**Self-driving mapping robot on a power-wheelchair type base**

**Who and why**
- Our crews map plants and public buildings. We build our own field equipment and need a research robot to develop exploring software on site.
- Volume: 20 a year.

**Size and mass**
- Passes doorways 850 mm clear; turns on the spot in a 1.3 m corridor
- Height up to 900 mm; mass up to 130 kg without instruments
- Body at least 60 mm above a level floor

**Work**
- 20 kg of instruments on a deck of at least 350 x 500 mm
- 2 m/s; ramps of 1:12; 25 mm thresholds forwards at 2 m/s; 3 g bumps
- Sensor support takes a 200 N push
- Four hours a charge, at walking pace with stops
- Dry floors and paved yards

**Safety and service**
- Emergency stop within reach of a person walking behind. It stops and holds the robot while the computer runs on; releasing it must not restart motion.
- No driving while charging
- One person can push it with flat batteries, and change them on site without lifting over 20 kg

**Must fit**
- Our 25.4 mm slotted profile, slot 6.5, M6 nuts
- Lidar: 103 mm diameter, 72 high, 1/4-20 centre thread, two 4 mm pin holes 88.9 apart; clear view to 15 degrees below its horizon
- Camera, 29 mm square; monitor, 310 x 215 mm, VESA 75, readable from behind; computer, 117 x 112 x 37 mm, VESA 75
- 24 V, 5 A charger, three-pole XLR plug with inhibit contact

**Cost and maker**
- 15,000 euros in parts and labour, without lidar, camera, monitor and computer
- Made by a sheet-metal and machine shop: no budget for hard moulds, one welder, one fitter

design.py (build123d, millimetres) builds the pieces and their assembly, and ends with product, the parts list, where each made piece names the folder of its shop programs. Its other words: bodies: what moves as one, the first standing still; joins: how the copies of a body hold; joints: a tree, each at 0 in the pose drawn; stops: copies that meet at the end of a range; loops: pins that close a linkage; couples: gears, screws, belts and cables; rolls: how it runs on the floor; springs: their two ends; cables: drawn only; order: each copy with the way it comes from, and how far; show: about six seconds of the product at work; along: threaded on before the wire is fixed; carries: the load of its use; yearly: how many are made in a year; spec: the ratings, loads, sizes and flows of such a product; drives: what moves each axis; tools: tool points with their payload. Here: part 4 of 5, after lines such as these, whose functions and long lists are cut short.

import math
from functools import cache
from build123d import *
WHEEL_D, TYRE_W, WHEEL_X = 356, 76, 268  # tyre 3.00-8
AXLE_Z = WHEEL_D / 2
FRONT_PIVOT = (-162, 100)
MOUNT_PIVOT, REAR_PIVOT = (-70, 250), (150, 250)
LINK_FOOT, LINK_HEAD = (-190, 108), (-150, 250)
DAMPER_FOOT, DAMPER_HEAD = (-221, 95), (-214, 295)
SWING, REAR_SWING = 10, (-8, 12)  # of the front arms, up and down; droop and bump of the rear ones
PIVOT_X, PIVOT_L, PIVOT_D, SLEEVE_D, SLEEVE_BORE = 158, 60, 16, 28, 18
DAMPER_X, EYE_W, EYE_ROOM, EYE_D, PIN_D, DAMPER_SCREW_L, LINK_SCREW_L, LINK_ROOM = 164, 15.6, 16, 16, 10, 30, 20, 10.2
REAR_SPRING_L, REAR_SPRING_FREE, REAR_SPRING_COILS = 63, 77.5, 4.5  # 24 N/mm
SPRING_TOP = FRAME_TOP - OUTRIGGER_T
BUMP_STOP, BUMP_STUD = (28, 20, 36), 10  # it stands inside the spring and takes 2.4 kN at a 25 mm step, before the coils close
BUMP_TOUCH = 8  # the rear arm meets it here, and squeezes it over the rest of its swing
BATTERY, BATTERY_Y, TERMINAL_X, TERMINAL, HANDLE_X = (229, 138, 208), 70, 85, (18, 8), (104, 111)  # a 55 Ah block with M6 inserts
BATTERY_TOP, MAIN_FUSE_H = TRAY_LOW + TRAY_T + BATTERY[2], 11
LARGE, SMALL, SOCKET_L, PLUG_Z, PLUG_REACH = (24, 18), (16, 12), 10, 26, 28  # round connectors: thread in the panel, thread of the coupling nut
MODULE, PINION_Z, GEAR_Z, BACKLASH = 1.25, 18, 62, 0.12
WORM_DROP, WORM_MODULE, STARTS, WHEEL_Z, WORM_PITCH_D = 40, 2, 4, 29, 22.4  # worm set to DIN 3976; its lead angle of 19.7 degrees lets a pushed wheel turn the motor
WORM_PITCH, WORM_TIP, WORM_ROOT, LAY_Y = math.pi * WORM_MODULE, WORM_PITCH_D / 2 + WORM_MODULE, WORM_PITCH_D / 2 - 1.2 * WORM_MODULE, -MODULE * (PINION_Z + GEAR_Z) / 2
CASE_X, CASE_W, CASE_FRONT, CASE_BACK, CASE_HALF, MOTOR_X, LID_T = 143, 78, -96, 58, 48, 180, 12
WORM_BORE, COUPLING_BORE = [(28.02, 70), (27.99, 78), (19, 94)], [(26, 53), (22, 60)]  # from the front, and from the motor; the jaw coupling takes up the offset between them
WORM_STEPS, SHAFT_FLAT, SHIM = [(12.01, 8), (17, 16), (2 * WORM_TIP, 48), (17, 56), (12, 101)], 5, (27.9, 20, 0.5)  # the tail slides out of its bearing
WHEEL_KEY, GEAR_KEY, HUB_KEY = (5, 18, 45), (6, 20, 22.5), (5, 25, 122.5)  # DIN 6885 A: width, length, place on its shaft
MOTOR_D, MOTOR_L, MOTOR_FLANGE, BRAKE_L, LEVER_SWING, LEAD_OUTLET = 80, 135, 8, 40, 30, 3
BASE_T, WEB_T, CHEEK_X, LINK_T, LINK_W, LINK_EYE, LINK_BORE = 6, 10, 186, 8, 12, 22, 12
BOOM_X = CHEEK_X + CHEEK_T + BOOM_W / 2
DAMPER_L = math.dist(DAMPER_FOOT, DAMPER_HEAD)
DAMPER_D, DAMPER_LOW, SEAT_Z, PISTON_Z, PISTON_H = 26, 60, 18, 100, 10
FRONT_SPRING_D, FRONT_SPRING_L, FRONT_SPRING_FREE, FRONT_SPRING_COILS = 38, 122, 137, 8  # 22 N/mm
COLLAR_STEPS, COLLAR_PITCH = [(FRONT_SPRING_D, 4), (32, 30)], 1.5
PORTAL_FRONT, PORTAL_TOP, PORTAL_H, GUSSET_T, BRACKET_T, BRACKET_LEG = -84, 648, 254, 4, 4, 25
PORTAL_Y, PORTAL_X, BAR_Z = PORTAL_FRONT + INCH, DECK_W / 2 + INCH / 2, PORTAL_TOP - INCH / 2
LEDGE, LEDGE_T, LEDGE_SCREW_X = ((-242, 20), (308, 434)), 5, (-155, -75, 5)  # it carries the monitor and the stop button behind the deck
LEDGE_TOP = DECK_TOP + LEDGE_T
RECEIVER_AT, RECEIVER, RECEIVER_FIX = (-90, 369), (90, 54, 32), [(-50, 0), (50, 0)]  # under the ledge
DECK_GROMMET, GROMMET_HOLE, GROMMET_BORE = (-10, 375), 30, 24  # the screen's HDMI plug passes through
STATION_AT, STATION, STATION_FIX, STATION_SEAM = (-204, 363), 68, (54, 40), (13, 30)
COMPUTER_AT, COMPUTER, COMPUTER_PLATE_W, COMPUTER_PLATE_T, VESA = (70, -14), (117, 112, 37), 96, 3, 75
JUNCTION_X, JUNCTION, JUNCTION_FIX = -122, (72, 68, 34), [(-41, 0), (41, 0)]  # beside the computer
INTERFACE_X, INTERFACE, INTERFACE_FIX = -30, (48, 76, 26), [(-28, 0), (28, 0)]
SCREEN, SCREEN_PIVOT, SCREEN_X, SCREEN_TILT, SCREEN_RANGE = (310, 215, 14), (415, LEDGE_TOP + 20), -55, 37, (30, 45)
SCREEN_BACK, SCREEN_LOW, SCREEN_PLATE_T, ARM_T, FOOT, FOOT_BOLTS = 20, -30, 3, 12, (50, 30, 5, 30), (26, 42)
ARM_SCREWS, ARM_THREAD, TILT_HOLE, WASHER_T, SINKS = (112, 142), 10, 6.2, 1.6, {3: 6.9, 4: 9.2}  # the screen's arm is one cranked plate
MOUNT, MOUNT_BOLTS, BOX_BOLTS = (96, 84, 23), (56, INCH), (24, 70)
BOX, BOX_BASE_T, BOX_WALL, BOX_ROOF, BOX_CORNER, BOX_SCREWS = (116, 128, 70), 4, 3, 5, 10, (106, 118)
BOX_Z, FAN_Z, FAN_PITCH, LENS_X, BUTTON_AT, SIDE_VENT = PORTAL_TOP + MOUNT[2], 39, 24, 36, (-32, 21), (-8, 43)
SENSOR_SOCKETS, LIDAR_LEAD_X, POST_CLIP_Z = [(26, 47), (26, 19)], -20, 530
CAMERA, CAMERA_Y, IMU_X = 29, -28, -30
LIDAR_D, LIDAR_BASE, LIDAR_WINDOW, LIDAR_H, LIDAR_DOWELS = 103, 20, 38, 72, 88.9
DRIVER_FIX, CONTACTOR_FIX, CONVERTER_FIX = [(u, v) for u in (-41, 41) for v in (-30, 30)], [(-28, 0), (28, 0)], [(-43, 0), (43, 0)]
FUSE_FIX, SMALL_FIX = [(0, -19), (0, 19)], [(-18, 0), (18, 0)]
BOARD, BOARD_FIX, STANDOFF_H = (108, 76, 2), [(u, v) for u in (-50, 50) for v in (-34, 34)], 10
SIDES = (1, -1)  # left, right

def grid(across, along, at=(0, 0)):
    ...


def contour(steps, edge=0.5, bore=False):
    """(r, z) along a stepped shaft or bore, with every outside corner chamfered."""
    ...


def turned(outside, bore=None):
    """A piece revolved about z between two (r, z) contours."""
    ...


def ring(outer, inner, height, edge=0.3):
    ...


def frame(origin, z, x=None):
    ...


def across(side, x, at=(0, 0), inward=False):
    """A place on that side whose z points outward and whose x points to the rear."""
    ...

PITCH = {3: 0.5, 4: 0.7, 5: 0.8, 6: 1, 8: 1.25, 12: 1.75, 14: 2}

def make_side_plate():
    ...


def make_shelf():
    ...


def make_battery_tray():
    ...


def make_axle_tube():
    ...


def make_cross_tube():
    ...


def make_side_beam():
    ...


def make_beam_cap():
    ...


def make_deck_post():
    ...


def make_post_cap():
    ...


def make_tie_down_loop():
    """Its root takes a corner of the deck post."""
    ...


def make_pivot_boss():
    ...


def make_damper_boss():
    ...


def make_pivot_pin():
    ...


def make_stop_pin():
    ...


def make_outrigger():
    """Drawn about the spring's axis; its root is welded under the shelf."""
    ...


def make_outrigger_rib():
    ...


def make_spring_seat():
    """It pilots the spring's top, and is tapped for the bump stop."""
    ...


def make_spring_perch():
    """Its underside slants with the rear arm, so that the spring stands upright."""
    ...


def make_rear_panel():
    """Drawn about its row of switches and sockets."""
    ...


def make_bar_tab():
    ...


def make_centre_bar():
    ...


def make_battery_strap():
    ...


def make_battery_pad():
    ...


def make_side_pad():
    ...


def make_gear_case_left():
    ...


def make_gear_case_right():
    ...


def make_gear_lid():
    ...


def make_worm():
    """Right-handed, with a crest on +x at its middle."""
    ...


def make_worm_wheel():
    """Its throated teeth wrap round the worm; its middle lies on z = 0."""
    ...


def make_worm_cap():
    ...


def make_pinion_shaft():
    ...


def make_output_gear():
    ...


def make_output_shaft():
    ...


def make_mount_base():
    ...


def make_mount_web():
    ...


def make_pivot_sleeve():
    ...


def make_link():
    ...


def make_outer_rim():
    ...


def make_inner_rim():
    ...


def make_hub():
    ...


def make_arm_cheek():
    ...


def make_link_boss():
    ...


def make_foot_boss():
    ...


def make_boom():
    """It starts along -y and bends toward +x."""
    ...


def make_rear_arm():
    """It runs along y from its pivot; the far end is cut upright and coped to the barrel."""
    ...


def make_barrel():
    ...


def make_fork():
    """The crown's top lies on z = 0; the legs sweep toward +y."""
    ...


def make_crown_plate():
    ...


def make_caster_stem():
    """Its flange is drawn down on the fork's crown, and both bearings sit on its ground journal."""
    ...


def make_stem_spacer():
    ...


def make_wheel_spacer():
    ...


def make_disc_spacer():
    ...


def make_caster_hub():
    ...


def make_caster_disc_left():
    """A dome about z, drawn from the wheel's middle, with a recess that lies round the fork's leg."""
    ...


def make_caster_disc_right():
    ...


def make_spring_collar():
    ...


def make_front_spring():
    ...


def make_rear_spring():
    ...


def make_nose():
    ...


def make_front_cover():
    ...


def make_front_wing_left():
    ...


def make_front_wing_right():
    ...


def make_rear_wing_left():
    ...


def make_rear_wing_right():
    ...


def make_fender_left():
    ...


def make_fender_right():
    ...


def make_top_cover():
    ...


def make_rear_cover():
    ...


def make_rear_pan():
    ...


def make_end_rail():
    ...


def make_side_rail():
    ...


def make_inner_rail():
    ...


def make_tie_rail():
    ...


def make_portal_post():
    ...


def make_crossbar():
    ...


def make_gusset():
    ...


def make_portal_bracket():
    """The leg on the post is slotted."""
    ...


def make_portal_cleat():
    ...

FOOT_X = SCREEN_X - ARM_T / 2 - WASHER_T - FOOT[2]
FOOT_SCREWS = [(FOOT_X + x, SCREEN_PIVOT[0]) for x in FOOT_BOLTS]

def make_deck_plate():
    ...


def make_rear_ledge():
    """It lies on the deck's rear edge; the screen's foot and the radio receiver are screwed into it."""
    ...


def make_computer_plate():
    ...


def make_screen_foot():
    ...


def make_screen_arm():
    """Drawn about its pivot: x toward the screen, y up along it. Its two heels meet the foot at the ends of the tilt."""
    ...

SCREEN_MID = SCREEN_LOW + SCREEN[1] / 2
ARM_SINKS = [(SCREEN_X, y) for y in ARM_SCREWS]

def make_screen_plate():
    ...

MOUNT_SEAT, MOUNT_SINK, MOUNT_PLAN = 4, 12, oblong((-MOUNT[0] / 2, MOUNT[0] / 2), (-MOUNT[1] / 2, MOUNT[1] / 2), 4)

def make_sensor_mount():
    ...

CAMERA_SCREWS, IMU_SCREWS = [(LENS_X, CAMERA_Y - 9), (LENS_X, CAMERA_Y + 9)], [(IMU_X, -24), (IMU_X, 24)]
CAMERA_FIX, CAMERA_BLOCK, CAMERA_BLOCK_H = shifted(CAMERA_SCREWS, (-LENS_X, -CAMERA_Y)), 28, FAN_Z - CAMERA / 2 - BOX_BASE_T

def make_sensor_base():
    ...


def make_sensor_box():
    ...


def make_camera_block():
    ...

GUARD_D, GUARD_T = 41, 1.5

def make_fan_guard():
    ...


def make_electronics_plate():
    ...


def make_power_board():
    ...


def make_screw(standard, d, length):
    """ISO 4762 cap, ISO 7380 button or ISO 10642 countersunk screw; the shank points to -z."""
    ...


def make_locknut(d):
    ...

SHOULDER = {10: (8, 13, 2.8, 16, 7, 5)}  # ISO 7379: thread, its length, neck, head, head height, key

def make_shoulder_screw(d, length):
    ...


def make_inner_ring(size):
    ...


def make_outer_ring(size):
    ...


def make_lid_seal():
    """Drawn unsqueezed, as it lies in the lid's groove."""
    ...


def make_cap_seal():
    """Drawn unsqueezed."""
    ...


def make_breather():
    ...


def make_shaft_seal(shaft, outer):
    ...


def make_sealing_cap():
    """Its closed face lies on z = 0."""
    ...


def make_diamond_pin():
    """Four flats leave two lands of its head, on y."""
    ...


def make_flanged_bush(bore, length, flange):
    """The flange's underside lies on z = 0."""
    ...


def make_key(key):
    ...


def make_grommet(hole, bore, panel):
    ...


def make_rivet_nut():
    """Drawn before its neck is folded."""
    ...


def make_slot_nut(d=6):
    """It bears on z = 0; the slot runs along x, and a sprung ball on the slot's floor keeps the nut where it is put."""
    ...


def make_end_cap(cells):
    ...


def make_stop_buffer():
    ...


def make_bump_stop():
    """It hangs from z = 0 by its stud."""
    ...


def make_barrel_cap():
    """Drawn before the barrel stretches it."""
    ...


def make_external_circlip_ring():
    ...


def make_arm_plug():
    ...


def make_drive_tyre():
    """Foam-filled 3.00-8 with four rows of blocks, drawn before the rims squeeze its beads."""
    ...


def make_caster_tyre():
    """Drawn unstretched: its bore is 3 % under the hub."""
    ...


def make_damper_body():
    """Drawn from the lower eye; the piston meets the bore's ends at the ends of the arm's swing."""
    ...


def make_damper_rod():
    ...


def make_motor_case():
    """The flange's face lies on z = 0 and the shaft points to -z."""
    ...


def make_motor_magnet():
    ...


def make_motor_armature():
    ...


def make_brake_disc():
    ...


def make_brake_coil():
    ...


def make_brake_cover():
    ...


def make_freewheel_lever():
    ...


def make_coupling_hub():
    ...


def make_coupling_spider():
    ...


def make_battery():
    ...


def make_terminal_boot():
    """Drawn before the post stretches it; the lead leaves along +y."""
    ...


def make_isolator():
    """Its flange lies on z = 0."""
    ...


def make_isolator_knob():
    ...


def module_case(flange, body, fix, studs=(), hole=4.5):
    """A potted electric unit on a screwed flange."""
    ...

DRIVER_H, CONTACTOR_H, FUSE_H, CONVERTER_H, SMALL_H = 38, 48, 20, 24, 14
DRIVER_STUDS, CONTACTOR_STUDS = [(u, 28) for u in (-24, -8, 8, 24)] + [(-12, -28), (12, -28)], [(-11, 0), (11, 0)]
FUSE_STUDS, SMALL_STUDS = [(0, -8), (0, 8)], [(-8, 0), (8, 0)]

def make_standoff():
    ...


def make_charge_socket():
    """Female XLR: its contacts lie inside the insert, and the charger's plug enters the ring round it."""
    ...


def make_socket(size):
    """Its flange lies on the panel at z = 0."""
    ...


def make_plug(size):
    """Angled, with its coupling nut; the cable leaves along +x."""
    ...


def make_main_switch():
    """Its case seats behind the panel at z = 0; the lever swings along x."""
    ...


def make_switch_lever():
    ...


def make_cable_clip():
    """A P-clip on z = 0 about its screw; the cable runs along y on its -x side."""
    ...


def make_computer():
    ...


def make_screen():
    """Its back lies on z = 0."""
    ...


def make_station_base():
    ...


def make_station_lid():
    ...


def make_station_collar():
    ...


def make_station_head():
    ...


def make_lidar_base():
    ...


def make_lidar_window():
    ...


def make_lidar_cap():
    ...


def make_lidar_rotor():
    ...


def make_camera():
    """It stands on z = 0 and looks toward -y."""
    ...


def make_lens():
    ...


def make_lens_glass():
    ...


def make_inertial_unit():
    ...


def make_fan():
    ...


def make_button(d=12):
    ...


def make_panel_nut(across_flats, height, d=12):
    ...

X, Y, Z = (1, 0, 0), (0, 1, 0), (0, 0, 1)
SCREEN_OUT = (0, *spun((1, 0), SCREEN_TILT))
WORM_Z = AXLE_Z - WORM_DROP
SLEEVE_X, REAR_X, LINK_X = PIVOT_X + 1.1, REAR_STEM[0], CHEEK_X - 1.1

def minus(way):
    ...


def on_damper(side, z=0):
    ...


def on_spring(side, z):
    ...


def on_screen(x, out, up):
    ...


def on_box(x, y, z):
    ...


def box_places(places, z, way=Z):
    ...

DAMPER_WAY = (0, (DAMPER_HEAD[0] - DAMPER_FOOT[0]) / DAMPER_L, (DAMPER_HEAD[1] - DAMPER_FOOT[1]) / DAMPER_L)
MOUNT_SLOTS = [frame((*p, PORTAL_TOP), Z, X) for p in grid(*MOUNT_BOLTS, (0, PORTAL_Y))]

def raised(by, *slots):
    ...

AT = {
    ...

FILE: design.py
    "Screen foot": [frame((FOOT_X, SCREEN_PIVOT[0], LEDGE_TOP), minus(Y), X)],

    "Foot screw": [Pos(*p, LEDGE_TOP + FOOT[2]) for p in FOOT_SCREWS],
    "Screen arm": [frame((SCREEN_X - ARM_T / 2, *SCREEN_PIVOT), X, SCREEN_OUT)],
    "Friction washer": [across(1, x, SCREEN_PIVOT) for x in (FOOT_X + FOOT[2], SCREEN_X + ARM_T / 2)],
    "Tilt screw": [across(1, FOOT_X, SCREEN_PIVOT, True)],
    "Tilt nut": [across(1, SCREEN_X + ARM_T / 2 + WASHER_T, SCREEN_PIVOT)],
    "Screen plate": [frame(on_screen(0, SCREEN_BACK, 0), minus(SCREEN_OUT), X)],
    "Arm screw": [frame(on_screen(x, SCREEN_BACK, up), SCREEN_OUT, X) for x, up in ARM_SINKS],
    "Screen": [frame(on_screen(0, SCREEN_BACK, SCREEN_MID), SCREEN_OUT, minus(X))],
    "Screen screw": [frame(on_screen(x, SCREEN_BACK - SCREEN_PLATE_T, up), minus(SCREEN_OUT), X) for x, up in grid(VESA, VESA, (0, SCREEN_MID))],

    "Sensor mount": [Pos(0, PORTAL_Y, PORTAL_TOP)],
    "Sensor mount screw": raised(MOUNT_SEAT, MOUNT_SLOTS),
    "Sensor base": box_places([(0, 0)], 0), "Sensor box": box_places([(0, 0)], 0),
    "Base screw": box_places(grid(*BOX_BOLTS), BOX_BASE_T),
    "Box screw": box_places(grid(*BOX_SCREWS), 0, minus(Z)),
    "Camera block": box_places([(LENS_X, CAMERA_Y)], BOX_BASE_T),
    "Camera": box_places([(LENS_X, CAMERA_Y)], BOX_BASE_T + CAMERA_BLOCK_H),
    "Camera screw": box_places(CAMERA_SCREWS, 0, minus(Z)),
    **{name: box_places([(LENS_X, CAMERA_Y - 15)], FAN_Z, minus(Y)) for name in ("Lens", "Lens glass")},
    "Inertial unit": box_places([(IMU_X, 0)], BOX_BASE_T),
    "Inertial screw": box_places(IMU_SCREWS, BOX_BASE_T + 3),
    "Fan": box_places([(0, BOX_WALL - BOX[1] / 2)], FAN_Z, Y),
    "Fan guard": box_places([(0, -BOX[1] / 2)], FAN_Z, minus(Y)),
    "Fan screw": [frame(on_box(x, -BOX[1] / 2 - GUARD_T, z), minus(Y)) for x, z in grid(FAN_PITCH, FAN_PITCH, (0, FAN_Z))],
    "Power button": box_places([(BUTTON_AT[0], -BOX[1] / 2)], BUTTON_AT[1], minus(Y)),
    "Button nut": box_places([(BUTTON_AT[0], BOX_WALL - BOX[1] / 2)], BUTTON_AT[1], Y),
    **{name: [frame(on_box(x, BOX[1] / 2, z), Y) for x, z in SENSOR_SOCKETS] for name in ("Sensor socket", "Sensor plug")},
    **{name: box_places([(0, 0)], BOX[2]) for name in ("Lidar base", "Lidar window", "Lidar cap", "Lidar rotor")},
    "Lidar screw": box_places([(0, 0)], BOX[2] - BOX_ROOF, minus(Z)),
    **{name: box_places([(side * LIDAR_DOWELS / 2, 0)], BOX[2] - BOX_ROOF) for name, side in zip(("Lidar dowel", "Diamond pin"), SIDES)},
}
BEARING_USES = {"Worm nose bearing": "6001", "Worm tail bearing": "6001", "Lay bearing": "6001", "Lid bearing": "6002", "Wheel bearing": "6004", "Stem bearing": "6202", "Caster bearing": "608"}
AT.update({f"{use} {part}": AT[use] for use in BEARING_USES for part in ("outer", "inner")})
# Pins and screws in tapped holes of the running gear are set with medium thread-locker
SCREWS = {
    "Bar bolt": ("ISO7380", 6, 45), "Strap screw": ("ISO4762", 6, 25), "Lid screw": ("ISO4762", 5, 16), "Motor screw": ("ISO4762", 5, 16), "Mount screw": ("ISO4762", 6, 16),
    "Cap screw": ("ISO4762", 4, 12), "Rim screw": ("ISO4762", 5, 16), "Fuse screw": ("ISO4762", 6, 20), "Isolator screw": ("ISO7380", 4, 8),
    "Wheel bolt": ("ISO7380", 8, 25), "Boom bolt": ("ISO7380", 8, 40), "Caster bolt": ("ISO7380", 8, 80), "Cover screw": ("ISO7380", 4, 12), "Wing screw": ("ISO7380", 5, 10),
    "Fender screw": ("ISO7380", 5, 12), "Top screw": ("ISO7380", 5, 10), "Post clip screw": ("ISO7380", 5, 10), "Module screw": ("ISO4762", 4, 8), "Board screw": ("ISO4762", 3, 6),
    "Battery screw": ("ISO4762", 6, 10), "Corner screw": ("ISO7380", 6, 30), "Rail screw": ("ISO7380", 6, 30), "Post screw": ("ISO7380", 6, 25), "Gusset screw": ("ISO7380", 6, 10),
    "Bracket screw": ("ISO7380", 6, 10), "Tie screw": ("ISO7380", 6, 16), "Deck screw": ("ISO7380", 6, 14), "Computer plate screw": ("ISO7380", 6, 10), "Computer screw": ("ISO7380", 4, 10),
    "Stop box screw": ("ISO7380", 4, 12), "Foot screw": ("ISO7380", 6, 10), "Ledge screw": ("ISO7380", 6, 16), "Receiver screw": ("ISO4762", 4, 8), "Tilt screw": ("ISO4762", 6, 30), "Arm screw": ("ISO10642", 4, 12), "Screen screw": ("ISO7380", 4, 8),
    "Sensor mount screw": ("ISO7380", 6, 10), "Base screw": ("ISO4762", 4, 10), "Box screw": ("ISO7380", 3, 10), "Camera screw": ("ISO10642", 3, 30), "Inertial screw": ("ISO4762", 3, 6),
    "Junction screw": ("ISO7380", 3, 6), "Fan screw": ("ISO7380", 3, 12)}


def copies(name, piece=None):
    piece = piece or make_screw(*SCREWS[name])
    return [place * piece for place in AT[name]]


if __name__ == "__main__":
    assembly = Compound(children=[
        *copies("Side plate", make_side_plate()),  # Side plate
        *copies("Shelf", make_shelf()),  # Shelf
        *copies("Battery tray", make_battery_tray()),  # Battery tray
        *copies("Axle tube", make_axle_tube()),  # Axle tube
        *copies("Cross tube", make_cross_tube()),  # Cross tube
        *copies("Side beam", make_side_beam()),  # Side beam
        *copies("Beam cap", make_beam_cap()),  # Beam cap
        *copies("Deck post", make_deck_post()),  # Deck post
        *copies("Post cap", make_post_cap()),  # Post cap
        *copies("Tie down loop", make_tie_down_loop()),  # Tie down loop
        *copies("Pivot boss", make_pivot_boss()),  # Pivot boss
        *copies("Damper boss", make_damper_boss()),  # Damper boss
        *copies("Stop pin", make_stop_pin()),  # Stop pin
        *copies("Stop buffer", make_stop_buffer()),  # Stop buffer
        *copies("Outrigger", make_outrigger()),  # Outrigger
        *copies("Outrigger rib", make_outrigger_rib()),  # Outrigger rib
        *copies("Spring seat", make_spring_seat()),  # Spring seat
        *copies("Spring perch", make_spring_perch()),  # Spring perch
        *copies("Bump stop", make_bump_stop()),  # Bump stop
        *copies("Rear panel", make_rear_panel()),  # Rear panel
        *copies("Bar tab", make_bar_tab()),  # Bar tab
        *copies("Centre bar", make_centre_bar()),  # Centre bar
        *copies("Bar bolt"),  # Bar bolt
        *copies("Bar nut", make_locknut(6)),  # Bar nut
        *copies("Battery", make_battery()),  # Battery
        *copies("Battery strap", make_battery_strap()),  # Battery strap
        *copies("Battery pad", make_battery_pad()),  # Battery pad
        *copies("Side pad", make_side_pad()),  # Side pad
        *copies("Rivet nut", make_rivet_nut()),  # Rivet nut
        *copies("Strap screw"),  # Strap screw
        *copies("Motor socket", make_socket(LARGE)),  # Motor socket
        *copies("Motor plug", make_plug(LARGE)),  # Motor plug
        *copies("Gear case left", make_gear_case_left()),  # Gear case left
        *copies("Gear case right", make_gear_case_right()),  # Gear case right
        *copies("Gear lid", make_gear_lid()),  # Gear lid
        *copies("Lid seal", make_lid_seal()),  # Lid seal
        *copies("Lid screw"),  # Lid screw
        *copies("Lid dowel", turned(contour([(4, 12)], 0.4))),  # Lid dowel
        *copies("Worm", make_worm()),  # Worm
        *copies("Worm wheel", make_worm_wheel()),  # Worm wheel
        *copies("Pinion shaft", make_pinion_shaft()),  # Pinion shaft
        *copies("Wheel key", make_key(WHEEL_KEY)),  # Wheel key
        *copies("Output shaft", make_output_shaft()),  # Output shaft
        *copies("Output gear", make_output_gear()),  # Output gear
        *copies("Gear key", make_key(GEAR_KEY)),  # Gear key
        *copies("Hub key", make_key(HUB_KEY)),  # Hub key
        *copies("Worm shim", ring(*SHIM, 0)),  # Worm shim
        *copies("Worm cap", make_worm_cap()),  # Worm cap
        *copies("Cap seal", make_cap_seal()),  # Cap seal
        *copies("Cap screw"),  # Cap screw
        *copies("Breather", make_breather()),  # Breather
        *copies("Worm nose bearing outer", make_outer_ring("6001")),  # Worm nose bearing outer
        *copies("Worm nose bearing inner", make_inner_ring("6001")),  # Worm nose bearing inner
        *copies("Worm tail bearing outer", make_outer_ring("6001")),  # Worm tail bearing outer
        *copies("Worm tail bearing inner", make_inner_ring("6001")),  # Worm tail bearing inner
        *copies("Lay bearing outer", make_outer_ring("6001")),  # Lay bearing outer
        *copies("Lay bearing inner", make_inner_ring("6001")),  # Lay bearing inner
        *copies("Lid bearing outer", make_outer_ring("6002")),  # Lid bearing outer
        *copies("Lid bearing inner", make_inner_ring("6002")),  # Lid bearing inner
        *copies("Wheel bearing outer", make_outer_ring("6004")),  # Wheel bearing outer
        *copies("Wheel bearing inner", make_inner_ring("6004")),  # Wheel bearing inner
        *copies("Input seal", make_shaft_seal(WORM_STEPS[-1][0], COUPLING_BORE[1][0])),  # Input seal
        *copies("Output seal", make_shaft_seal(20, 35)),  # Output seal
        *copies("Sealing cap", make_sealing_cap()),  # Sealing cap
        *copies("Coupling hub", make_coupling_hub()),  # Coupling hub
        *copies("Coupling spider", make_coupling_spider()),  # Coupling spider
        *copies("Motor case", make_motor_case()),  # Motor case
        *copies("Motor magnet", make_motor_magnet()),  # Motor magnet
        *copies("Motor bearing", ring(28, 12.04, 8)),  # Motor bearing
        *copies("Motor armature", make_motor_armature()),  # Motor armature
        *copies("Brake disc", make_brake_disc()),  # Brake disc
        *copies("Brake coil", make_brake_coil()),  # Brake coil
        *copies("Brake cover", make_brake_cover()),  # Brake cover
        *copies("Freewheel lever", make_freewheel_lever()),  # Freewheel lever
        *copies("Motor screw"),  # Motor screw
        *copies("Mount base", make_mount_base()),  # Mount base
        *copies("Mount web", make_mount_web()),  # Mount web
        *copies("Mount screw"),  # Mount screw
        *copies("Pivot sleeve", make_pivot_sleeve()),  # Pivot sleeve
        *copies("Pivot bush", make_flanged_bush(PIVOT_D, 17, 24)),  # Pivot bush
        *copies("Pivot pin", make_pivot_pin()),  # Pivot pin
        *copies("Link", make_link()),  # Link
        *copies("Link bush", make_flanged_bush(PIN_D, 10, 18)),  # Link bush
        *copies("Link screw", make_shoulder_screw(PIN_D, LINK_SCREW_L)),  # Link screw
        *copies("Hub", make_hub()),  # Hub
        *copies("Hub washer", ring(24, 13, 2.5, 0)),  # Hub washer
        *copies("Hub nut", make_locknut(12)),  # Hub nut
        *copies("Inner rim", make_inner_rim()),  # Inner rim
        *copies("Outer rim", make_outer_rim()),  # Outer rim
        *copies("Drive tyre", make_drive_tyre()),  # Drive tyre
        *copies("Rim screw"),  # Rim screw
        *copies("Wheel bolt"),  # Wheel bolt
        *copies("Arm cheek", make_arm_cheek()),  # Arm cheek
        *copies("Link boss", make_link_boss()),  # Link boss
        *copies("Foot boss", make_foot_boss()),  # Foot boss
        *copies("Boom", make_boom()),  # Boom
        *copies("Boom bolt"),  # Boom bolt
        *copies("Boom nut", make_locknut(8)),  # Boom nut
        *copies("Rear arm", make_rear_arm()),  # Rear arm
        *copies("Rear spring", make_rear_spring()),  # Rear spring
        *copies("Damper body", make_damper_body()),  # Damper body
        *copies("Damper rod", make_damper_rod()),  # Damper rod
        *copies("Front spring", make_front_spring()),  # Front spring
        *copies("Spring collar", make_spring_collar()),  # Spring collar
        *copies("Damper screw", make_shoulder_screw(PIN_D, DAMPER_SCREW_L)),  # Damper screw
        *copies("Barrel", make_barrel()),  # Barrel
        *copies("Barrel cap", make_barrel_cap()),  # Barrel cap
        *copies("Arm plug", make_arm_plug()),  # Arm plug
        *copies("Stem bearing outer", make_outer_ring("6202")),  # Stem bearing outer
        *copies("Stem bearing inner", make_inner_ring("6202")),  # Stem bearing inner
        *copies("Caster stem", make_caster_stem()),  # Caster stem
        *copies("Stem spacer", make_stem_spacer()),  # Stem spacer
        *copies("Stem circlip", make_external_circlip_ring()),  # Stem circlip
        *copies("Stem nut", make_locknut(14)),  # Stem nut
        *copies("Crown plate", make_crown_plate()),  # Crown plate
        *copies("Fork", make_fork()),  # Fork
        *copies("Caster hub", make_caster_hub()),  # Caster hub
        *copies("Caster tyre", make_caster_tyre()),  # Caster tyre
        *copies("Caster bearing outer", make_outer_ring("608")),  # Caster bearing outer
        *copies("Caster bearing inner", make_inner_ring("608")),  # Caster bearing inner
        *copies("Wheel spacer", make_wheel_spacer()),  # Wheel spacer
        *copies("Disc spacer", make_disc_spacer()),  # Disc spacer
        *copies("Caster disc left", make_caster_disc_left()),  # Caster disc left
        *copies("Caster disc right", make_caster_disc_right()),  # Caster disc right
        *copies("Caster bolt"),  # Caster bolt
        *copies("Caster nut", make_locknut(8)),  # Caster nut
        *copies("Nose", make_nose()),  # Nose
        *copies("Front cover", make_front_cover()),  # Front cover
        *copies("Rear cover", make_rear_cover()),  # Rear cover
        *copies("Rear pan", make_rear_pan()),  # Rear pan
        *copies("Front wing left", make_front_wing_left()),  # Front wing left
        *copies("Front wing right", make_front_wing_right()),  # Front wing right
        *copies("Rear wing left", make_rear_wing_left()),  # Rear wing left
        *copies("Rear wing right", make_rear_wing_right()),  # Rear wing right
        *copies("Fender left", make_fender_left()),  # Fender left
        *copies("Fender right", make_fender_right()),  # Fender right
        *copies("Top cover", make_top_cover()),  # Top cover
        *copies("Cover insert", turned([(2.5, -8), (2.5, 0)], [(2, -8), (2, 0)])),  # Cover insert
        *copies("Cover screw"),  # Cover screw
        *copies("Wing screw"),  # Wing screw
        *copies("Fender screw"),  # Fender screw
        *copies("Top screw"),  # Top screw
        *copies("Charge socket", make_charge_socket()),  # Charge socket
        *copies("Socket nut", make_panel_nut(30, 4, LARGE[0])),  # Socket nut
        *copies("Small socket nut", make_panel_nut(19, 3, SMALL[0])),  # Small socket nut
        *copies("Battery isolator", make_isolator()),  # Battery isolator
        *copies("Isolator knob", make_isolator_knob()),  # Isolator knob
        *copies("Isolator screw"),  # Isolator screw
        *copies("Reset button", make_button(SMALL[0])),  # Reset button
        *copies("Main switch", make_main_switch()),  # Main switch
        *copies("Switch lever", make_switch_lever()),  # Switch lever
        *copies("Switch nut", make_panel_nut(14, 2.5)),  # Switch nut
        *copies("Cable clip", make_cable_clip()),  # Cable clip
        *copies("Post clip screw"),  # Post clip screw
        *copies("Clip nut", make_slot_nut(5)),  # Clip nut
        *copies("Trunk socket", make_socket(LARGE)),  # Trunk socket
        *copies("Trunk plug", make_plug(LARGE)),  # Trunk plug
        *copies("Stop socket", make_socket(SMALL)),  # Stop socket
        *copies("Stop plug", make_plug(SMALL)),  # Stop plug
        *copies("Electronics plate", make_electronics_plate()),  # Electronics plate
        *copies("Panel stud", turned([(2.5, 0), (2.5, 15.4), (1.9, 16)])),  # Panel stud
        *copies("Panel nut", make_locknut(5)),  # Panel nut
        *copies("Motor driver", module_case((90, 76), (72, 76, DRIVER_H), DRIVER_FIX, DRIVER_STUDS)),  # Motor driver
        *copies("Contactor", module_case((66, 40), (44, 40, CONTACTOR_H), CONTACTOR_FIX, CONTACTOR_STUDS)),  # Contactor
        *copies("Auxiliary fuse", module_case((16, 48), (16, 28, FUSE_H), FUSE_FIX, FUSE_STUDS)),  # Auxiliary fuse
        *copies("Precharge resistor", module_case((45, 16), (27, 16, SMALL_H), SMALL_FIX, SMALL_STUDS)),  # Precharge resistor
        *copies("Bypass diode", module_case((45, 20), (27, 20, SMALL_H), SMALL_FIX, SMALL_STUDS)),  # Bypass diode
        *copies("Computer converter", module_case((96, 34), (74, 34, CONVERTER_H), CONVERTER_FIX)),  # Computer converter
        *copies("Sensor converter", module_case((96, 34), (74, 34, CONVERTER_H), CONVERTER_FIX)),  # Sensor converter
        *copies("Module screw"),  # Module screw
        *copies("Standoff", make_standoff()),  # Standoff
        *copies("Power board", make_power_board()),  # Power board
        *copies("Board screw"),  # Board screw
        *copies("Battery screw"),  # Battery screw
        *copies("Main fuse", ring(TERMINAL[0] - 0.2, 6.4, MAIN_FUSE_H)),  # Main fuse
        *copies("Fuse screw"),  # Fuse screw
        *copies("Terminal boot", make_terminal_boot()),  # Terminal boot
        *copies("End rail", make_end_rail()),  # End rail
        *copies("Side rail", make_side_rail()),  # Side rail
        *copies("Inner rail", make_inner_rail()),  # Inner rail
        *copies("Tie rail", make_tie_rail()),  # Tie rail
        *copies("Portal post", make_portal_post()),  # Portal post
        *copies("Crossbar", make_crossbar()),  # Crossbar
        *copies("Rail cap", make_end_cap(1)),  # Rail cap
        *copies("Post end cap", make_end_cap(2)),  # Post end cap
        *copies("Corner screw"),  # Corner screw
        *copies("Rail screw"),  # Rail screw
        *copies("Post screw"),  # Post screw
        *copies("Gusset", make_gusset()),  # Gusset
        *copies("Portal bracket", make_portal_bracket()),  # Portal bracket
        *copies("Portal cleat", make_portal_cleat()),  # Portal cleat
        *copies("Post nut", make_slot_nut()),  # Post nut
        *copies("Crossbar nut", make_slot_nut()),  # Crossbar nut
        *copies("Side rail nut", make_slot_nut()),  # Side rail nut
        *copies("Ledge nut", make_slot_nut()),  # Ledge nut
        *copies("Gusset screw"),  # Gusset screw
        *copies("Bracket screw"),  # Bracket screw
        *copies("Tie screw"),  # Tie screw
        *copies("Deck plate", make_deck_plate()),  # Deck plate
        *copies("Deck washer", ring(12, 6.4, WASHER_T, 0)),  # Deck washer
        *copies("Deck screw"),  # Deck screw
        *copies("Rear ledge", make_rear_ledge()),  # Rear ledge
        *copies("Ledge screw"),  # Ledge screw
        *copies("Radio receiver", module_case((110, RECEIVER[1]), RECEIVER, RECEIVER_FIX)),  # Radio receiver
        *copies("Receiver screw"),  # Receiver screw
        *copies("Deck grommet", make_grommet(GROMMET_HOLE, GROMMET_BORE, LEDGE_T)),  # Deck grommet
        *copies("Computer plate", make_computer_plate()),  # Computer plate
        *copies("Computer plate screw"),  # Computer plate screw
        *copies("Computer", make_computer()),  # Computer
        *copies("Computer screw"),  # Computer screw
        *copies("Stop box", make_station_base()),  # Stop box
        *copies("Stop lid", make_station_lid()),  # Stop lid
        *copies("Stop collar", make_station_collar()),  # Stop collar
        *copies("Stop button", make_station_head()),  # Stop button
        *copies("Stop box screw"),  # Stop box screw
        *copies("Screen foot", make_screen_foot()),  # Screen foot
        *copies("Foot screw"),  # Foot screw
        *copies("Screen arm", make_screen_arm()),  # Screen arm
        *copies("Friction washer", ring(12, 6.4, WASHER_T, 0)),  # Friction washer
        *copies("Tilt screw"),  # Tilt screw
        *copies("Tilt nut", make_locknut(6)),  # Tilt nut
        *copies("Screen plate", make_screen_plate()),  # Screen plate
        *copies("Arm screw"),  # Arm screw
        *copies("Screen", make_screen()),  # Screen
        *copies("Screen screw"),  # Screen screw
        *copies("Sensor mount", make_sensor_mount()),  # Sensor mount
        *copies("Sensor mount screw"),  # Sensor mount screw
        *copies("Sensor base", make_sensor_base()),  # Sensor base
        *copies("Sensor box", make_sensor_box()),  # Sensor box
        *copies("Base screw"),  # Base screw
        *copies("Box screw"),  # Box screw
        *copies("Camera block", make_camera_block()),  # Camera block
        *copies("Camera", make_camera()),  # Camera
        *copies("Camera screw"),  # Camera screw
        *copies("Lens", make_lens()),  # Lens
        *copies("Lens glass", make_lens_glass()),  # Lens glass
        *copies("Inertial unit", make_inertial_unit()),  # Inertial unit
        *copies("Inertial screw"),  # Inertial screw
        *copies("Junction box", module_case((90, JUNCTION[1]), JUNCTION, JUNCTION_FIX, hole=3.4)),  # Junction box
        *copies("Lidar interface", module_case((64, INTERFACE[1]), INTERFACE, INTERFACE_FIX, hole=3.4)),  # Lidar interface
        *copies("Junction screw"),  # Junction screw
        *copies("Fan", make_fan()),  # Fan
        *copies("Fan guard", make_fan_guard()),  # Fan guard
        *copies("Fan screw"),  # Fan screw
        *copies("Power button", make_button()),  # Power button
        *copies("Sensor socket", make_socket(SMALL)),  # Sensor socket
        *copies("Sensor plug", make_plug(SMALL)),  # Sensor plug
        *copies("Button nut", make_panel_nut(14, 2)),  # Button nut
        *copies("Lidar base", make_lidar_base()),  # Lidar base
        *copies("Lidar window", make_lidar_window()),  # Lidar window
        *copies("Lidar cap", make_lidar_cap()),  # Lidar cap
        *copies("Lidar rotor", make_lidar_rotor()),  # Lidar rotor
        *copies("Lidar screw", make_screw("ISO4762", 6.35, 12.7)),  # Lidar screw
        *copies("Lidar dowel", turned(contour([(4, 10)], 0.4))),  # Lidar dowel
        *copies("Diamond pin", make_diamond_pin()),  # Diamond pin
    ])


# ---------------------------------------------------------------- product

def each(*names):
    return [f"{name}-{k + 1}" for name in names for k in range(len(AT[name]))]


def share(k, parts, *names):
    """The k-th of equal shares of these pieces' copies: one side's, or one caster's."""
    return [copy for name in names for size in [len(AT[name]) // parts] for copy in each(name)[k * size:(k + 1) * size]]


def made(material, finish, *names):
    return {name: {"folder": name.lower().replace(" ", "_"), "material": material, "finish": finish} for name in names}


def bought(what, material, finish, grams, *threads, **more):
    return {"bought": what, "material": material, "finish": finish, "grams": grams, **({"threads": list(threads)} if threads else {}), **more}


def thread(d, start, end, male=False, pitch=None):
    return {"male": male, "d": d, "pitch": pitch or PITCH[d], "from": list(start), "to": list(end)}


def shoulder_screw(d, length, grams):
    size, reach, neck = SHOULDER[d][:3]
    return bought(f"shoulder screw {d} x {length}, M{size}, ISO 7379, 12.9", "alloy steel 12.9", "blackened steel", grams, thread(size, (0, 0, -neck), (0, 0, -reach), True))


def panel_socket(what, size, grams):
    return bought(f"round panel socket M{size[1]}, IP67, {what}", "brass and PA6", "nickel", grams, thread(size[0], (0, 0, 0), (0, 0, -SOCKET_L), True, 1), thread(size[1], (0, 0, 2), (0, 0, 12), True, 1))


def angled_plug(what, size, grams):
    return bought(f"angled round plug M{size[1]} with coupling nut, IP67, {what}", "brass and PA6", "black plastic", grams, thread(size[1], (0, 0, 2), (0, 0, 12), pitch=1))


def key(size):
    return bought(f"parallel key DIN6885 A {size[0]} x {size[0]} x {size[1]}, steel C45", "steel C45", "bright steel", round(size[0] ** 2 * size[1] * 0.0075, 1))


STEEL, ALUMINIUM, COAT, GLOSS, BLACK_ANODISED = "mild steel S235", "aluminium 6061-T6", "#26282c paint", "gloss black paint", "#1d1e21 anodised aluminium"
MOTOR = "wheelchair motor 24 V 450 W, four-pole brushed, 3600 rpm, with spring-applied brake 2 N m 6.7 W, release lever and lever switch; a handed pair"
WORM_SET = "matched worm set DIN 3976, centre distance 40, module 2, 4 starts, 29 teeth"
COUPLING, DAMPER = "jaw coupling 25 x 34, D bores 12, rubber spider", "coil-over damper, 200 between eyes, stroke 21, body M26 x 1.5"
LIDAR, STOP = "lidar, 16 channels, 360 degrees, 100 m, 12 V 8 W, with its own motor", "latching emergency stop button in a 68 x 68 box, 2 NC 24 V 10 A, fixed from below"
SWITCH, ISOLATOR = "panel toggle switch, on-off, 24 V 10 A, bush M12 x 1", "battery isolator switch 48 V 150 A, quarter turn, flange-mounted"
CONNECTORS = {"Motor": ("2 x 40 A and 4 signal poles", LARGE, 30), "Trunk": ("12 poles 5 A, keyed unlike the motors'", LARGE, 28), "Stop": ("4 poles, A-coded", SMALL, 14),
              "Sensor": ("8 poles, shielded, for USB; one X-coded and one A-coded", SMALL, 16)}
SLOT_NUT = bought("T-slot nut for one-inch profile, slot 6.5, M6, with spring ball, steel", "mild steel", "zinc steel", 5.2, thread(6, (0, 0, 0), (0, 0, -5)))
BRIGHT_SCREWS = ("Wheel bolt", "Boom bolt", "Fan screw", "Battery screw", "Fuse screw")

PIECES = {
    **made(STEEL, COAT, "Side plate", "Shelf", "Battery tray", "Axle tube", "Cross tube", "Beam cap", "Deck post", "Post cap", "Tie down loop", "Spring seat", "Spring perch", "Rear panel", "Bar tab", "Centre bar",
           "Battery strap", "Mount base", "Pivot sleeve", "Arm cheek", "Boom", "Rear arm", "Barrel"),
    **made("structural steel S355", COAT, "Side beam", "Outrigger", "Outrigger rib", "Stop pin", "Pivot boss", "Damper boss", "Link boss", "Foot boss", "Mount web", "Fork", "Crown plate"),
    **made(STEEL, "zinc steel", "Link"), **made("alloy steel 42CrMo4", "zinc steel", "Pivot pin", "Caster stem"),
    **made("free-cutting steel 11SMnPb30", "zinc steel", "Stem spacer", "Wheel spacer", "Disc spacer"),
    **made("steel C45", "zinc steel", "Hub"),
    **made("alloy steel 42CrMo4", "steel", "Pinion shaft", "Output gear", "Output shaft"),
    **made("spring steel", "black paint", "Front spring", "Rear spring"),
    **made(ALUMINIUM, BLACK_ANODISED, "Gear case left", "Gear case right", "Gear lid", "Worm cap", "Rear ledge", "Screen foot", "Screen arm", "Screen plate", "Sensor mount", "Fan guard"),
    **made(ALUMINIUM, "#3b3b3f paint", "Outer rim"), **made(ALUMINIUM, "#1c1c20 paint", "Inner rim"),
    **made(ALUMINIUM, "aluminium", "Electronics plate", "Computer plate", "Camera block", "Gusset"),
    **made(ALUMINIUM, "#d39a1e anodised aluminium", "Spring collar"), **made(ALUMINIUM, "#1479be anodised aluminium", "Sensor box", "Sensor base"),
    **made("aluminium 6063-T6", "aluminium", "End rail", "Side rail", "Inner rail", "Tie rail", "Portal post", "Crossbar", "Portal bracket", "Portal cleat"),
    **made("acetal (POM)", "black plastic", "Caster hub"), **made("acrylic", "gloss black plastic", "Deck plate"), **made("ABS", "gloss black plastic", "Top cover"),
    **made("PA12", GLOSS, "Nose", "Front wing left", "Front wing right", "Rear wing left", "Rear wing right"),
    **made("PA12", "#2b2d32 plastic", "Front cover", "Rear cover", "Rear pan", "Fender left", "Fender right", "Caster disc left", "Caster disc right"),
    **made("rubber EPDM", "black rubber", "Side pad"), **made("foam", "black rubber", "Battery pad"), **made("FR4", "green", "Power board"),

    **{name: {"bought": f"{standard} M{d}x{length}", "finish": "zinc steel" if name in BRIGHT_SCREWS else "blackened steel"} for name, (standard, d, length) in SCREWS.items()},
    **{f"{use} {part}": {"bought": f"BEARING {size}"} for use, size in BEARING_USES.items() for part in ("outer", "inner")},
    **{name: {"bought": f"ISO7040 M{d}", "finish": "blackened steel"} for name, d in (("Panel nut", 5), ("Bar nut", 6), ("Tilt nut", 6), ("Boom nut", 8), ("Caster nut", 8), ("Hub nut", 12), ("Stem nut", 14))},
    **{name: SLOT_NUT for name in ("Post nut", "Crossbar nut", "Side rail nut", "Ledge nut")},
    "Hub washer": {"bought": "ISO7089 M12"}, "Deck washer": {"bought": "ISO7089 M6", "finish": "blackened steel"}, "Friction washer": {"bought": "NYLON M6"}, "Cover insert": {"bought": "INSERT M4x8"},
    "Lid dowel": {"bought": "ISO2338 4x12"}, "Lidar dowel": {"bought": "ISO2338 4x10"},
    "Diamond pin": bought("diamond locating pin, shank 4 m6, head 3.9, 10 long", "stainless steel 304", "stainless steel", 0.8),
    "Sealing cap": bought("gearbox sealing cap 20 x 4, type VK, NBR on a steel insert", "rubber NBR", "black rubber", 2),
    "Wheel key": key(WHEEL_KEY), "Gear key": key(GEAR_KEY), "Hub key": key(HUB_KEY),
    "Link screw": shoulder_screw(PIN_D, LINK_SCREW_L, 27), "Damper screw": shoulder_screw(PIN_D, DAMPER_SCREW_L, 33), "Panel stud": {"bought": "STUD M5x16"},
    "Clip nut": bought("T-slot nut for one-inch profile, slot 6.5, M5, with spring ball, steel", "mild steel", "zinc steel", 5.5, thread(5, (0, 0, 0), (0, 0, -5))),
    "Cable clip": bought("nylon P-clip for a 13 mm bundle and an M5 screw", "PA6", "black plastic", 1.4), "Lid seal": bought("O-ring 112 x 1.8, NBR", "rubber NBR", "black rubber", 1),
    "Main switch": bought(SWITCH, "thermoset plastic and brass", "black plastic", 19, thread(12, (0, 0, 0.5), (0, 0, 12), True, 1)), "Switch lever": bought(SWITCH, "brass", "chrome", 5.5),
    "Switch nut": bought("hexagon nut M12 x 1 for a panel switch", "brass", "nickel", 1.5, thread(12, (0, 0, 0), (0, 0, 2.5), pitch=1)),
    "Lidar screw": bought("socket cap screw 1/4-20 x 1/2", "stainless steel 304", "stainless steel", 6, thread(6.35, (0, 0, 0), (0, 0, -12.7), True, 1.27)),
    "Pivot bush": bought("flanged plain bush 16 x 18 x 17, flange 24, plastic", "filled pa6 with solid lubricant", "dark grey plastic", 1.6),
    "Link bush": bought("flanged plain bush 10 x 12 x 10, flange 18, plastic", "filled pa6 with solid lubricant", "dark grey plastic", 0.7),
    "Worm shim": bought("shim ring DIN 988 20 x 28 x 0.5", "spring steel", "steel", 1.2), "Cap seal": {"bought": "ORING 25x1.8"},
    "Worm": bought(f"worm of {WORM_SET}, case-hardened and ground, ends finished to order", "case-hardening steel 16MnCr5", "steel", 175),
    "Worm wheel": bought(f"throated wheel of {WORM_SET}, CuSn12, bore 15 with keyway", "phosphor bronze", "bronze", 415),
    "Breather": bought("gearbox breather plug M8, with sintered filter and sealing collar", "brass", "brass", 9, thread(8, (0, 0, 0), (0, 0, -7), True)),
    "Rivet nut": bought("rivet nut M6 with a flat head, for a 9 mm hole in a 2 mm wall", "mild steel", "zinc steel", 4, thread(6, (0, 0, -7.5), (0, 0, -14))),
    "Standoff": bought("hexagon standoff M3 x 10, stud 6, brass", "brass", "brass", 1.7, thread(3, (0, 0, 0), (0, 0, -6), True), thread(3, (0, 0, STANDOFF_H), (0, 0, STANDOFF_H - 7))),
    "Input seal": bought("shaft seal 12 x 22 x 7, type A", "rubber FKM", "black rubber", 4), "Output seal": bought("shaft seal 20 x 35 x 7, type A", "rubber NBR", "black rubber", 7),
    "Deck grommet": bought("cable grommet, bore 24, for a 30 mm hole in 5 mm plate", "rubber", "black rubber", 5, flexible=True),
    **{f"{use} socket": panel_socket(*sizes) for use, sizes in CONNECTORS.items()}, **{f"{use} plug": angled_plug(*sizes) for use, sizes in CONNECTORS.items()},
    "Button nut": bought("hexagon nut M12 x 0.75 for a panel button", "brass", "nickel", 1, thread(12, (0, 0, 0), (0, 0, 2), pitch=0.75)),
    "Small socket nut": bought("hexagon nut M16 x 1 for a panel socket or button", "brass", "nickel", 3, thread(SMALL[0], (0, 0, 0), (0, 0, 3), pitch=1)),
    "Stop buffer": bought("rubber buffer cap for a 20 mm pin, 30 x 26", "rubber", "black rubber", 13),
    "Bump stop": bought("conical polyurethane buffer 28 x 36, 90 Shore A, 4 kN, stud M6 x 10", "polyurethane rubber", "black rubber", 26, thread(6, (0, 0, 0), (0, 0, BUMP_STUD), True)),
    "Barrel cap": bought("round rubber dust cap for a 40 mm tube", "rubber", "#3a3d44 rubber", 4),
    "Stem circlip": bought("shaft circlip DIN 471 15 x 1, groove 14.3 x 1.1", "spring steel", "blackened steel", 0.718),
    "Arm plug": bought("rectangular tube plug 40 x 20, for a 2 mm wall", "LDPE", "#3a3d44 plastic", 4),
    "Rail cap": bought("end cap for one-inch profile", "PA6", "dark grey plastic", 2), "Post end cap": bought("end cap for one by two inch profile", "PA6", "dark grey plastic", 3),
    "Drive tyre": bought("foam-filled tyre 3.00-8, 356 x 76, block tread, 150 kg", "rubber NR", "#3f4044 rubber", 2500),
    "Caster tyre": bought("solid ribbed caster tyre 152 x 46, for a ridged 116 hub, 70 kg", "rubber NR", "#46484d rubber", 340),
    "Damper body": bought(DAMPER, "aluminium", "#d39a1e anodised aluminium", 150, thread(DAMPER_D, (0, 0, DAMPER_L - 20), (0, 0, DAMPER_L - 80), True, COLLAR_PITCH)),
    "Damper rod": bought(DAMPER, "steel C45", "chrome", 110),
    "Coupling hub": bought(COUPLING, "aluminium", "aluminium", 15), "Coupling spider": bought(COUPLING, "rubber NBR", "red rubber", 4),

    "Motor case": bought(MOTOR, "steel", "black paint", 1250), "Motor magnet": bought(MOTOR, "ferrite", "dark grey", 85), "Motor bearing": bought(MOTOR, "bearing steel", "steel", 21),
    "Motor armature": bought(MOTOR, "electrical steel and copper", "copper", 1550), "Brake disc": bought(MOTOR, "steel with linings", "dark grey", 55), "Brake coil": bought(MOTOR, "steel and copper", "zinc steel", 520),
    "Brake cover": bought(MOTOR, "PA6", "black plastic", 50), "Freewheel lever": bought(MOTOR, "steel with a plastic grip", "yellow plastic", 60),
    "Battery": bought("sealed lead-acid battery 12 V 55 Ah, 229 x 138 x 208, M6 inserts, with lifting handles", "lead in a PP case", "dark grey plastic", 17200,
                      *[thread(6, (x, 0, BATTERY[2] + TERMINAL[1]), (x, 0, BATTERY[2] - 4)) for x in (-TERMINAL_X, TERMINAL_X)]),
    "Main fuse": bought("battery terminal fuse 125 A 58 V, with an insulating bush for its screw", "ceramic and copper", "dark red plastic", 12),
    "Terminal boot": bought("insulating boot for an 18 mm battery post", "rubber", "black rubber", 4),
    "Battery isolator": bought(ISOLATOR, "PA6 and copper", "black plastic", 130), "Isolator knob": bought(ISOLATOR, "PA6", "red plastic", 12),
    "Motor driver": bought("two-channel DC motor driver 24 V, 60 A a channel, regenerative, with serial port, enable input and brake output", "aluminium", BLACK_ANODISED, 420),
    "Contactor": bought("DC contactor 24 V coil 3 W, 150 A, with an NC mirror contact", "PA6", "black plastic", 300),
    "Auxiliary fuse": bought("blade fuse 10 A 32 V in a screw-down holder", "PA6", "dark red plastic", 18),
    "Precharge resistor": bought("resistor 100 ohm 25 W in an aluminium housing", "aluminium", "#d39a1e anodised aluminium", 16),
    "Bypass diode": bought("diode module 200 V 60 A with an isolated base", "PBT and copper", "black plastic", 30),
    "Reset button": bought("panel push button 16 mm, 1 NO, 24 V 2 A", "stainless steel 304", "blue paint", 16, thread(SMALL[0], (0, 0, 0), (0, 0, -17), True, 1)),
    "Computer converter": bought("DC-DC converter 24 V to 19 V, 5 A, potted", "aluminium", "aluminium", 130), "Sensor converter": bought("DC-DC converter 24 V to 12 V, 5 A, potted", "aluminium", "aluminium", 130),
    "Charge socket": bought("female XLR panel socket, 3 poles, 8 A, threaded body M24 x 1", "PA6", "black plastic", 20, thread(LARGE[0], (0, 0, 0), (0, 0, -SOCKET_L), True, 1)),
    "Socket nut": bought("hexagon nut M24 x 1 for a panel socket", "brass", "nickel", 10, thread(LARGE[0], (0, 0, 0), (0, 0, 4), pitch=1)),
    "Computer": bought("mini computer 19 V 65 W, 4.1 GHz, with serial port and remote power input, VESA 75", "aluminium", "black paint", 600, *[thread(4, (*p, 0), (*p, 8)) for p in grid(VESA, VESA)]),
    "Screen": bought("13.3 inch monitor 12 V 10 W, VESA 75", "ABS", "black plastic", 950, *[thread(4, (*p, 0), (*p, 7)) for p in grid(VESA, VESA)]),
    "Stop box": bought(STOP, "ABS", "black plastic", 60, *[thread(4, (*p, 0), (*p, 8)) for p in grid(*STATION_FIX)]), "Stop lid": bought(STOP, "ABS", "yellow plastic", 40),
    "Stop collar": bought(STOP, "PA6", "black plastic", 25), "Stop button": bought(STOP, "PA6", "red plastic", 14),
    "Camera": bought("USB camera 5 V 2 W, 29 x 29, C-mount", "aluminium", "black paint", 50, thread(25.4, (0, -15, CAMERA / 2), (0, -10, CAMERA / 2), pitch=0.794),
                     *[thread(3, (*p, 0), (*p, 6)) for p in CAMERA_FIX]),
    "Lens": bought("C-mount lens 4 mm", "aluminium", BLACK_ANODISED, 45, thread(25.4, (0, 0, 0), (0, 0, -4), True, 0.794)), "Lens glass": bought("C-mount lens 4 mm", "glass", "clear", 10),
    "Inertial unit": bought("inertial measurement unit, USB 5 V 0.5 W", "aluminium", "orange paint", 55),
    "Junction box": bought("terminal box 72 x 68 x 34 with 20 spring terminals and split cable entries", "ABS", "black plastic", 95),
    "Lidar interface": bought("interface box of the lidar, RJ45 and 12 V jack", "ABS", "black plastic", 70),
    "Radio receiver": bought("radio stop: receiver 24 V 2 W with two relay contacts that open on stop and on loss of signal, and its hand-held transmitter", "ABS", "black plastic", 180),
    "Fan": bought("fan 30 x 10, 12 V 0.8 W", "PBT", "black plastic", 8, *[thread(3, (*p, 0), (*p, 10)) for p in grid(FAN_PITCH, FAN_PITCH)]),
    "Power button": bought("panel push button 12 mm, 12 V 2 A", "stainless steel 304", "stainless steel", 8, thread(12, (0, 0, 0), (0, 0, -17), True, 0.75)),
    "Lidar base": bought(LIDAR, "aluminium", "aluminium", 330, thread(6.35, (0, 0, 0), (0, 0, 10), pitch=1.27)), "Lidar window": bought(LIDAR, "PC", "#12302c gloss plastic", 40),
    "Lidar cap": bought(LIDAR, "aluminium", "aluminium", 120), "Lidar rotor": bought(LIDAR, "aluminium", "black paint", 340)}


def nth(name, *numbers):
    return [f"{name}-{n}" for n in numbers]


def joined(how, first, second):
    """The longer list is shared out evenly among the shorter one."""
    n = max(len(first), len(second))
    return [[first[k * len(first) // n], second[k * len(second) // n], how] for k in range(n)]


def put(pieces, way, travel, **more):
    return [{"put": list(pieces), "from": [round(v, 5) for v in way], "travel": travel, **more}]


def led(pieces, *moves):
    return [{"put": list(pieces), "path": [list(move) for move in moves]}]


def own_axis(copy, axis=Z):
    name, number = copy.rsplit("-", 1)
    place = AT[name][int(number) - 1]
    return tuple(round(v, 5) + 0 for v in (place * Pos(*axis)).position - place.position)


def fit(pieces, travel, axis=Z):
    """Each copy comes along an axis of its own."""
    ways = dict.fromkeys(own_axis(copy, axis) for copy in pieces)
    return [step for way in ways for step in put([copy for copy in pieces if own_axis(copy, axis) == way], way, travel)]


def built(name, first, steps, way, travel, **more):
    """A group that is built aside on its first piece and then brought in."""
    return [{"group": name, "steps": [{"put": first}, *steps]}, *put([f"@{name}"], way, travel, **more)]


def bearing(use, number):
    return [f"{use} outer-{number}", f"{use} inner-{number}"]


def hinge(name, on, moves, at, axis, **more):
    return {"name": name, "type": "hinge", "on": on, "moves": moves, "at": list(at), "axis": list(axis), **more}


SIDE_NAMES, CASTER_NAMES = ("left", "right"), ("front left", "front right", "rear left", "rear right")
GEAR_CASES = each("Gear case left", "Gear case right")
MOTOR_PARTS = ("Motor case", "Motor magnet", "Motor bearing", "Motor armature", "Brake disc", "Brake coil", "Brake cover", "Freewheel lever")
SCREEN_SWING = [SCREEN_RANGE[0] - SCREEN_TILT, SCREEN_RANGE[1] - SCREEN_TILT]
BODIES = {"frame": each("Side plate")}
JOINTS, STOPS, LOOPS, COUPLES, SPRINGS, DRIVES = [], [], [], [], [], []


def pivot_parts(k, j):
    return share(3 * k + j, 6, "Pivot sleeve", "Pivot bush")


def barrel_parts(c):
    return share(c, 4, "Barrel", "Barrel cap", "Stem bearing outer", "Arm plug")


for k, (side, name) in enumerate(zip(SIDES, SIDE_NAMES)):
    mount, wheel, layshaft, rotor, lever, link, front, rear, damper, rod = [f"{name} {part}" for part in (
        "motor mount", "wheel", "layshaft", "rotor", "brake lever", "link", "front arm", "rear arm", "damper", "damper rod")]
    one = lambda *names: share(k, 2, *names)
    BODIES.update({
        mount: [GEAR_CASES[k], *one("Gear lid", "Lid seal", "Lid screw", "Lid dowel", "Worm shim", "Worm nose bearing outer", "Worm tail bearing outer", "Lay bearing outer", "Lid bearing outer", "Wheel bearing outer",
                                    "Worm cap", "Cap seal", "Cap screw", "Breather", "Input seal", "Output seal", "Sealing cap", "Motor case", "Motor magnet", "Motor bearing", "Brake coil", "Brake cover", "Motor screw", "Mount base", "Mount web", "Mount screw"),
                *pivot_parts(k, 0), *share(2 * k, 4, "Link boss", "Link screw")],
        wheel: one("Output shaft", "Output gear", "Gear key", "Hub key", "Lid bearing inner", "Wheel bearing inner", "Hub", "Hub washer", "Hub nut", "Inner rim", "Outer rim", "Drive tyre", "Rim screw", "Wheel bolt"),
        layshaft: one("Pinion shaft", "Worm wheel", "Wheel key", "Lay bearing inner"),
        rotor: one("Worm", "Worm nose bearing inner", "Worm tail bearing inner", "Coupling hub", "Coupling spider", "Motor armature", "Brake disc"),
        lever: one("Freewheel lever"),
        link: one("Link", "Link bush"),
        front: [*one("Arm cheek", "Foot boss", "Boom", "Boom bolt", "Boom nut"), one("Damper screw")[0], *pivot_parts(k, 1), *share(2 * k + 1, 4, "Link boss", "Link screw"), *barrel_parts(k)],
        rear: [*one("Rear arm", "Spring perch"), *pivot_parts(k, 2), *barrel_parts(k + 2)],
        damper: one("Damper body", "Spring collar", "Front spring"),
        rod: one("Damper rod")})
    foot, head = [(side * DAMPER_X, *p) for p in (DAMPER_FOOT, DAMPER_HEAD)]
    JOINTS += [
        hinge(front, "frame", front, (side * BOOM_X, *FRONT_PIVOT), X, range=[-SWING, SWING]),
        hinge(rear, "frame", rear, (side * REAR_X, *REAR_PIVOT), X, range=list(REAR_SWING)),
        hinge(mount, "frame", mount, (side * CHEEK_X, *MOUNT_PIVOT), X),
        hinge(link, mount, link, (side * LINK_X, *LINK_HEAD), X),
        hinge(damper, "frame", damper, head, X),
        {"name": rod, "type": "slide", "on": damper, "moves": rod, "at": list(foot), "axis": list(DAMPER_WAY)},
        hinge(wheel, mount, wheel, (side * WHEEL_X, 0, AXLE_Z), X),
        hinge(layshaft, mount, layshaft, (side * MOTOR_X, LAY_Y, AXLE_Z), X),
        hinge(rotor, mount, rotor, (side * MOTOR_X, CASE_BACK, WORM_Z), Y),
        hinge(lever, mount, lever, (side * MOTOR_X, CASE_BACK + MOTOR_L + 30, WORM_Z), (0, side, 0), range=[0, LEVER_SWING], holds_by=one("Freewheel lever", "Brake coil"))]
    STOPS += [*[{"joint": front, "at": end, "between": one("Damper rod", "Damper body")} for end in (-SWING, SWING)],
              {"joint": rear, "at": REAR_SWING[0], "between": one("Rear arm", "Stop buffer")}, {"joint": rear, "at": BUMP_TOUCH, "between": one("Spring perch", "Bump stop")},
              *[{"joint": lever, "at": end, "between": one("Freewheel lever", "Brake cover")} for end in (0, LEVER_SWING)]]
    LOOPS += [{"between": [link, front], "at": [side * LINK_X, *LINK_FOOT], "axis": list(X)}, {"between": [rod, front], "at": list(foot), "axis": list(X)}]
    COUPLES += [{"follows": layshaft, "drive": wheel, "ratio": -GEAR_Z / PINION_Z, "between": one("Pinion shaft", "Output gear")},
                {"follows": rotor, "drive": layshaft, "ratio": -WHEEL_Z / STARTS, "between": one("Worm", "Worm wheel")}]
    SPRINGS += [{"copy": one("Front spring")[0], "from": [rod, list(on_damper(side, SEAT_Z).position)], "to": [damper, list(on_damper(side, SEAT_Z + FRONT_SPRING_L).position)]},
                {"copy": one("Rear spring")[0], "from": [rear, list(on_spring(side, SPRING_TOP - REAR_SPRING_L).position)], "to": ["frame", list(on_spring(side, SPRING_TOP).position)]}]
    # 1 N m steady and 3.6 N m at 60 A, 3600 rpm, through 25 : 1 at 85 % (78 % from rest); at the steady load the case sheds 57 W, at a rise of 45 K
    DRIVES += [{"joint": wheel, "by": one("Motor case", "Motor armature"), "rated": 21, "peak": 70, "speed": 865, "brake": True}]
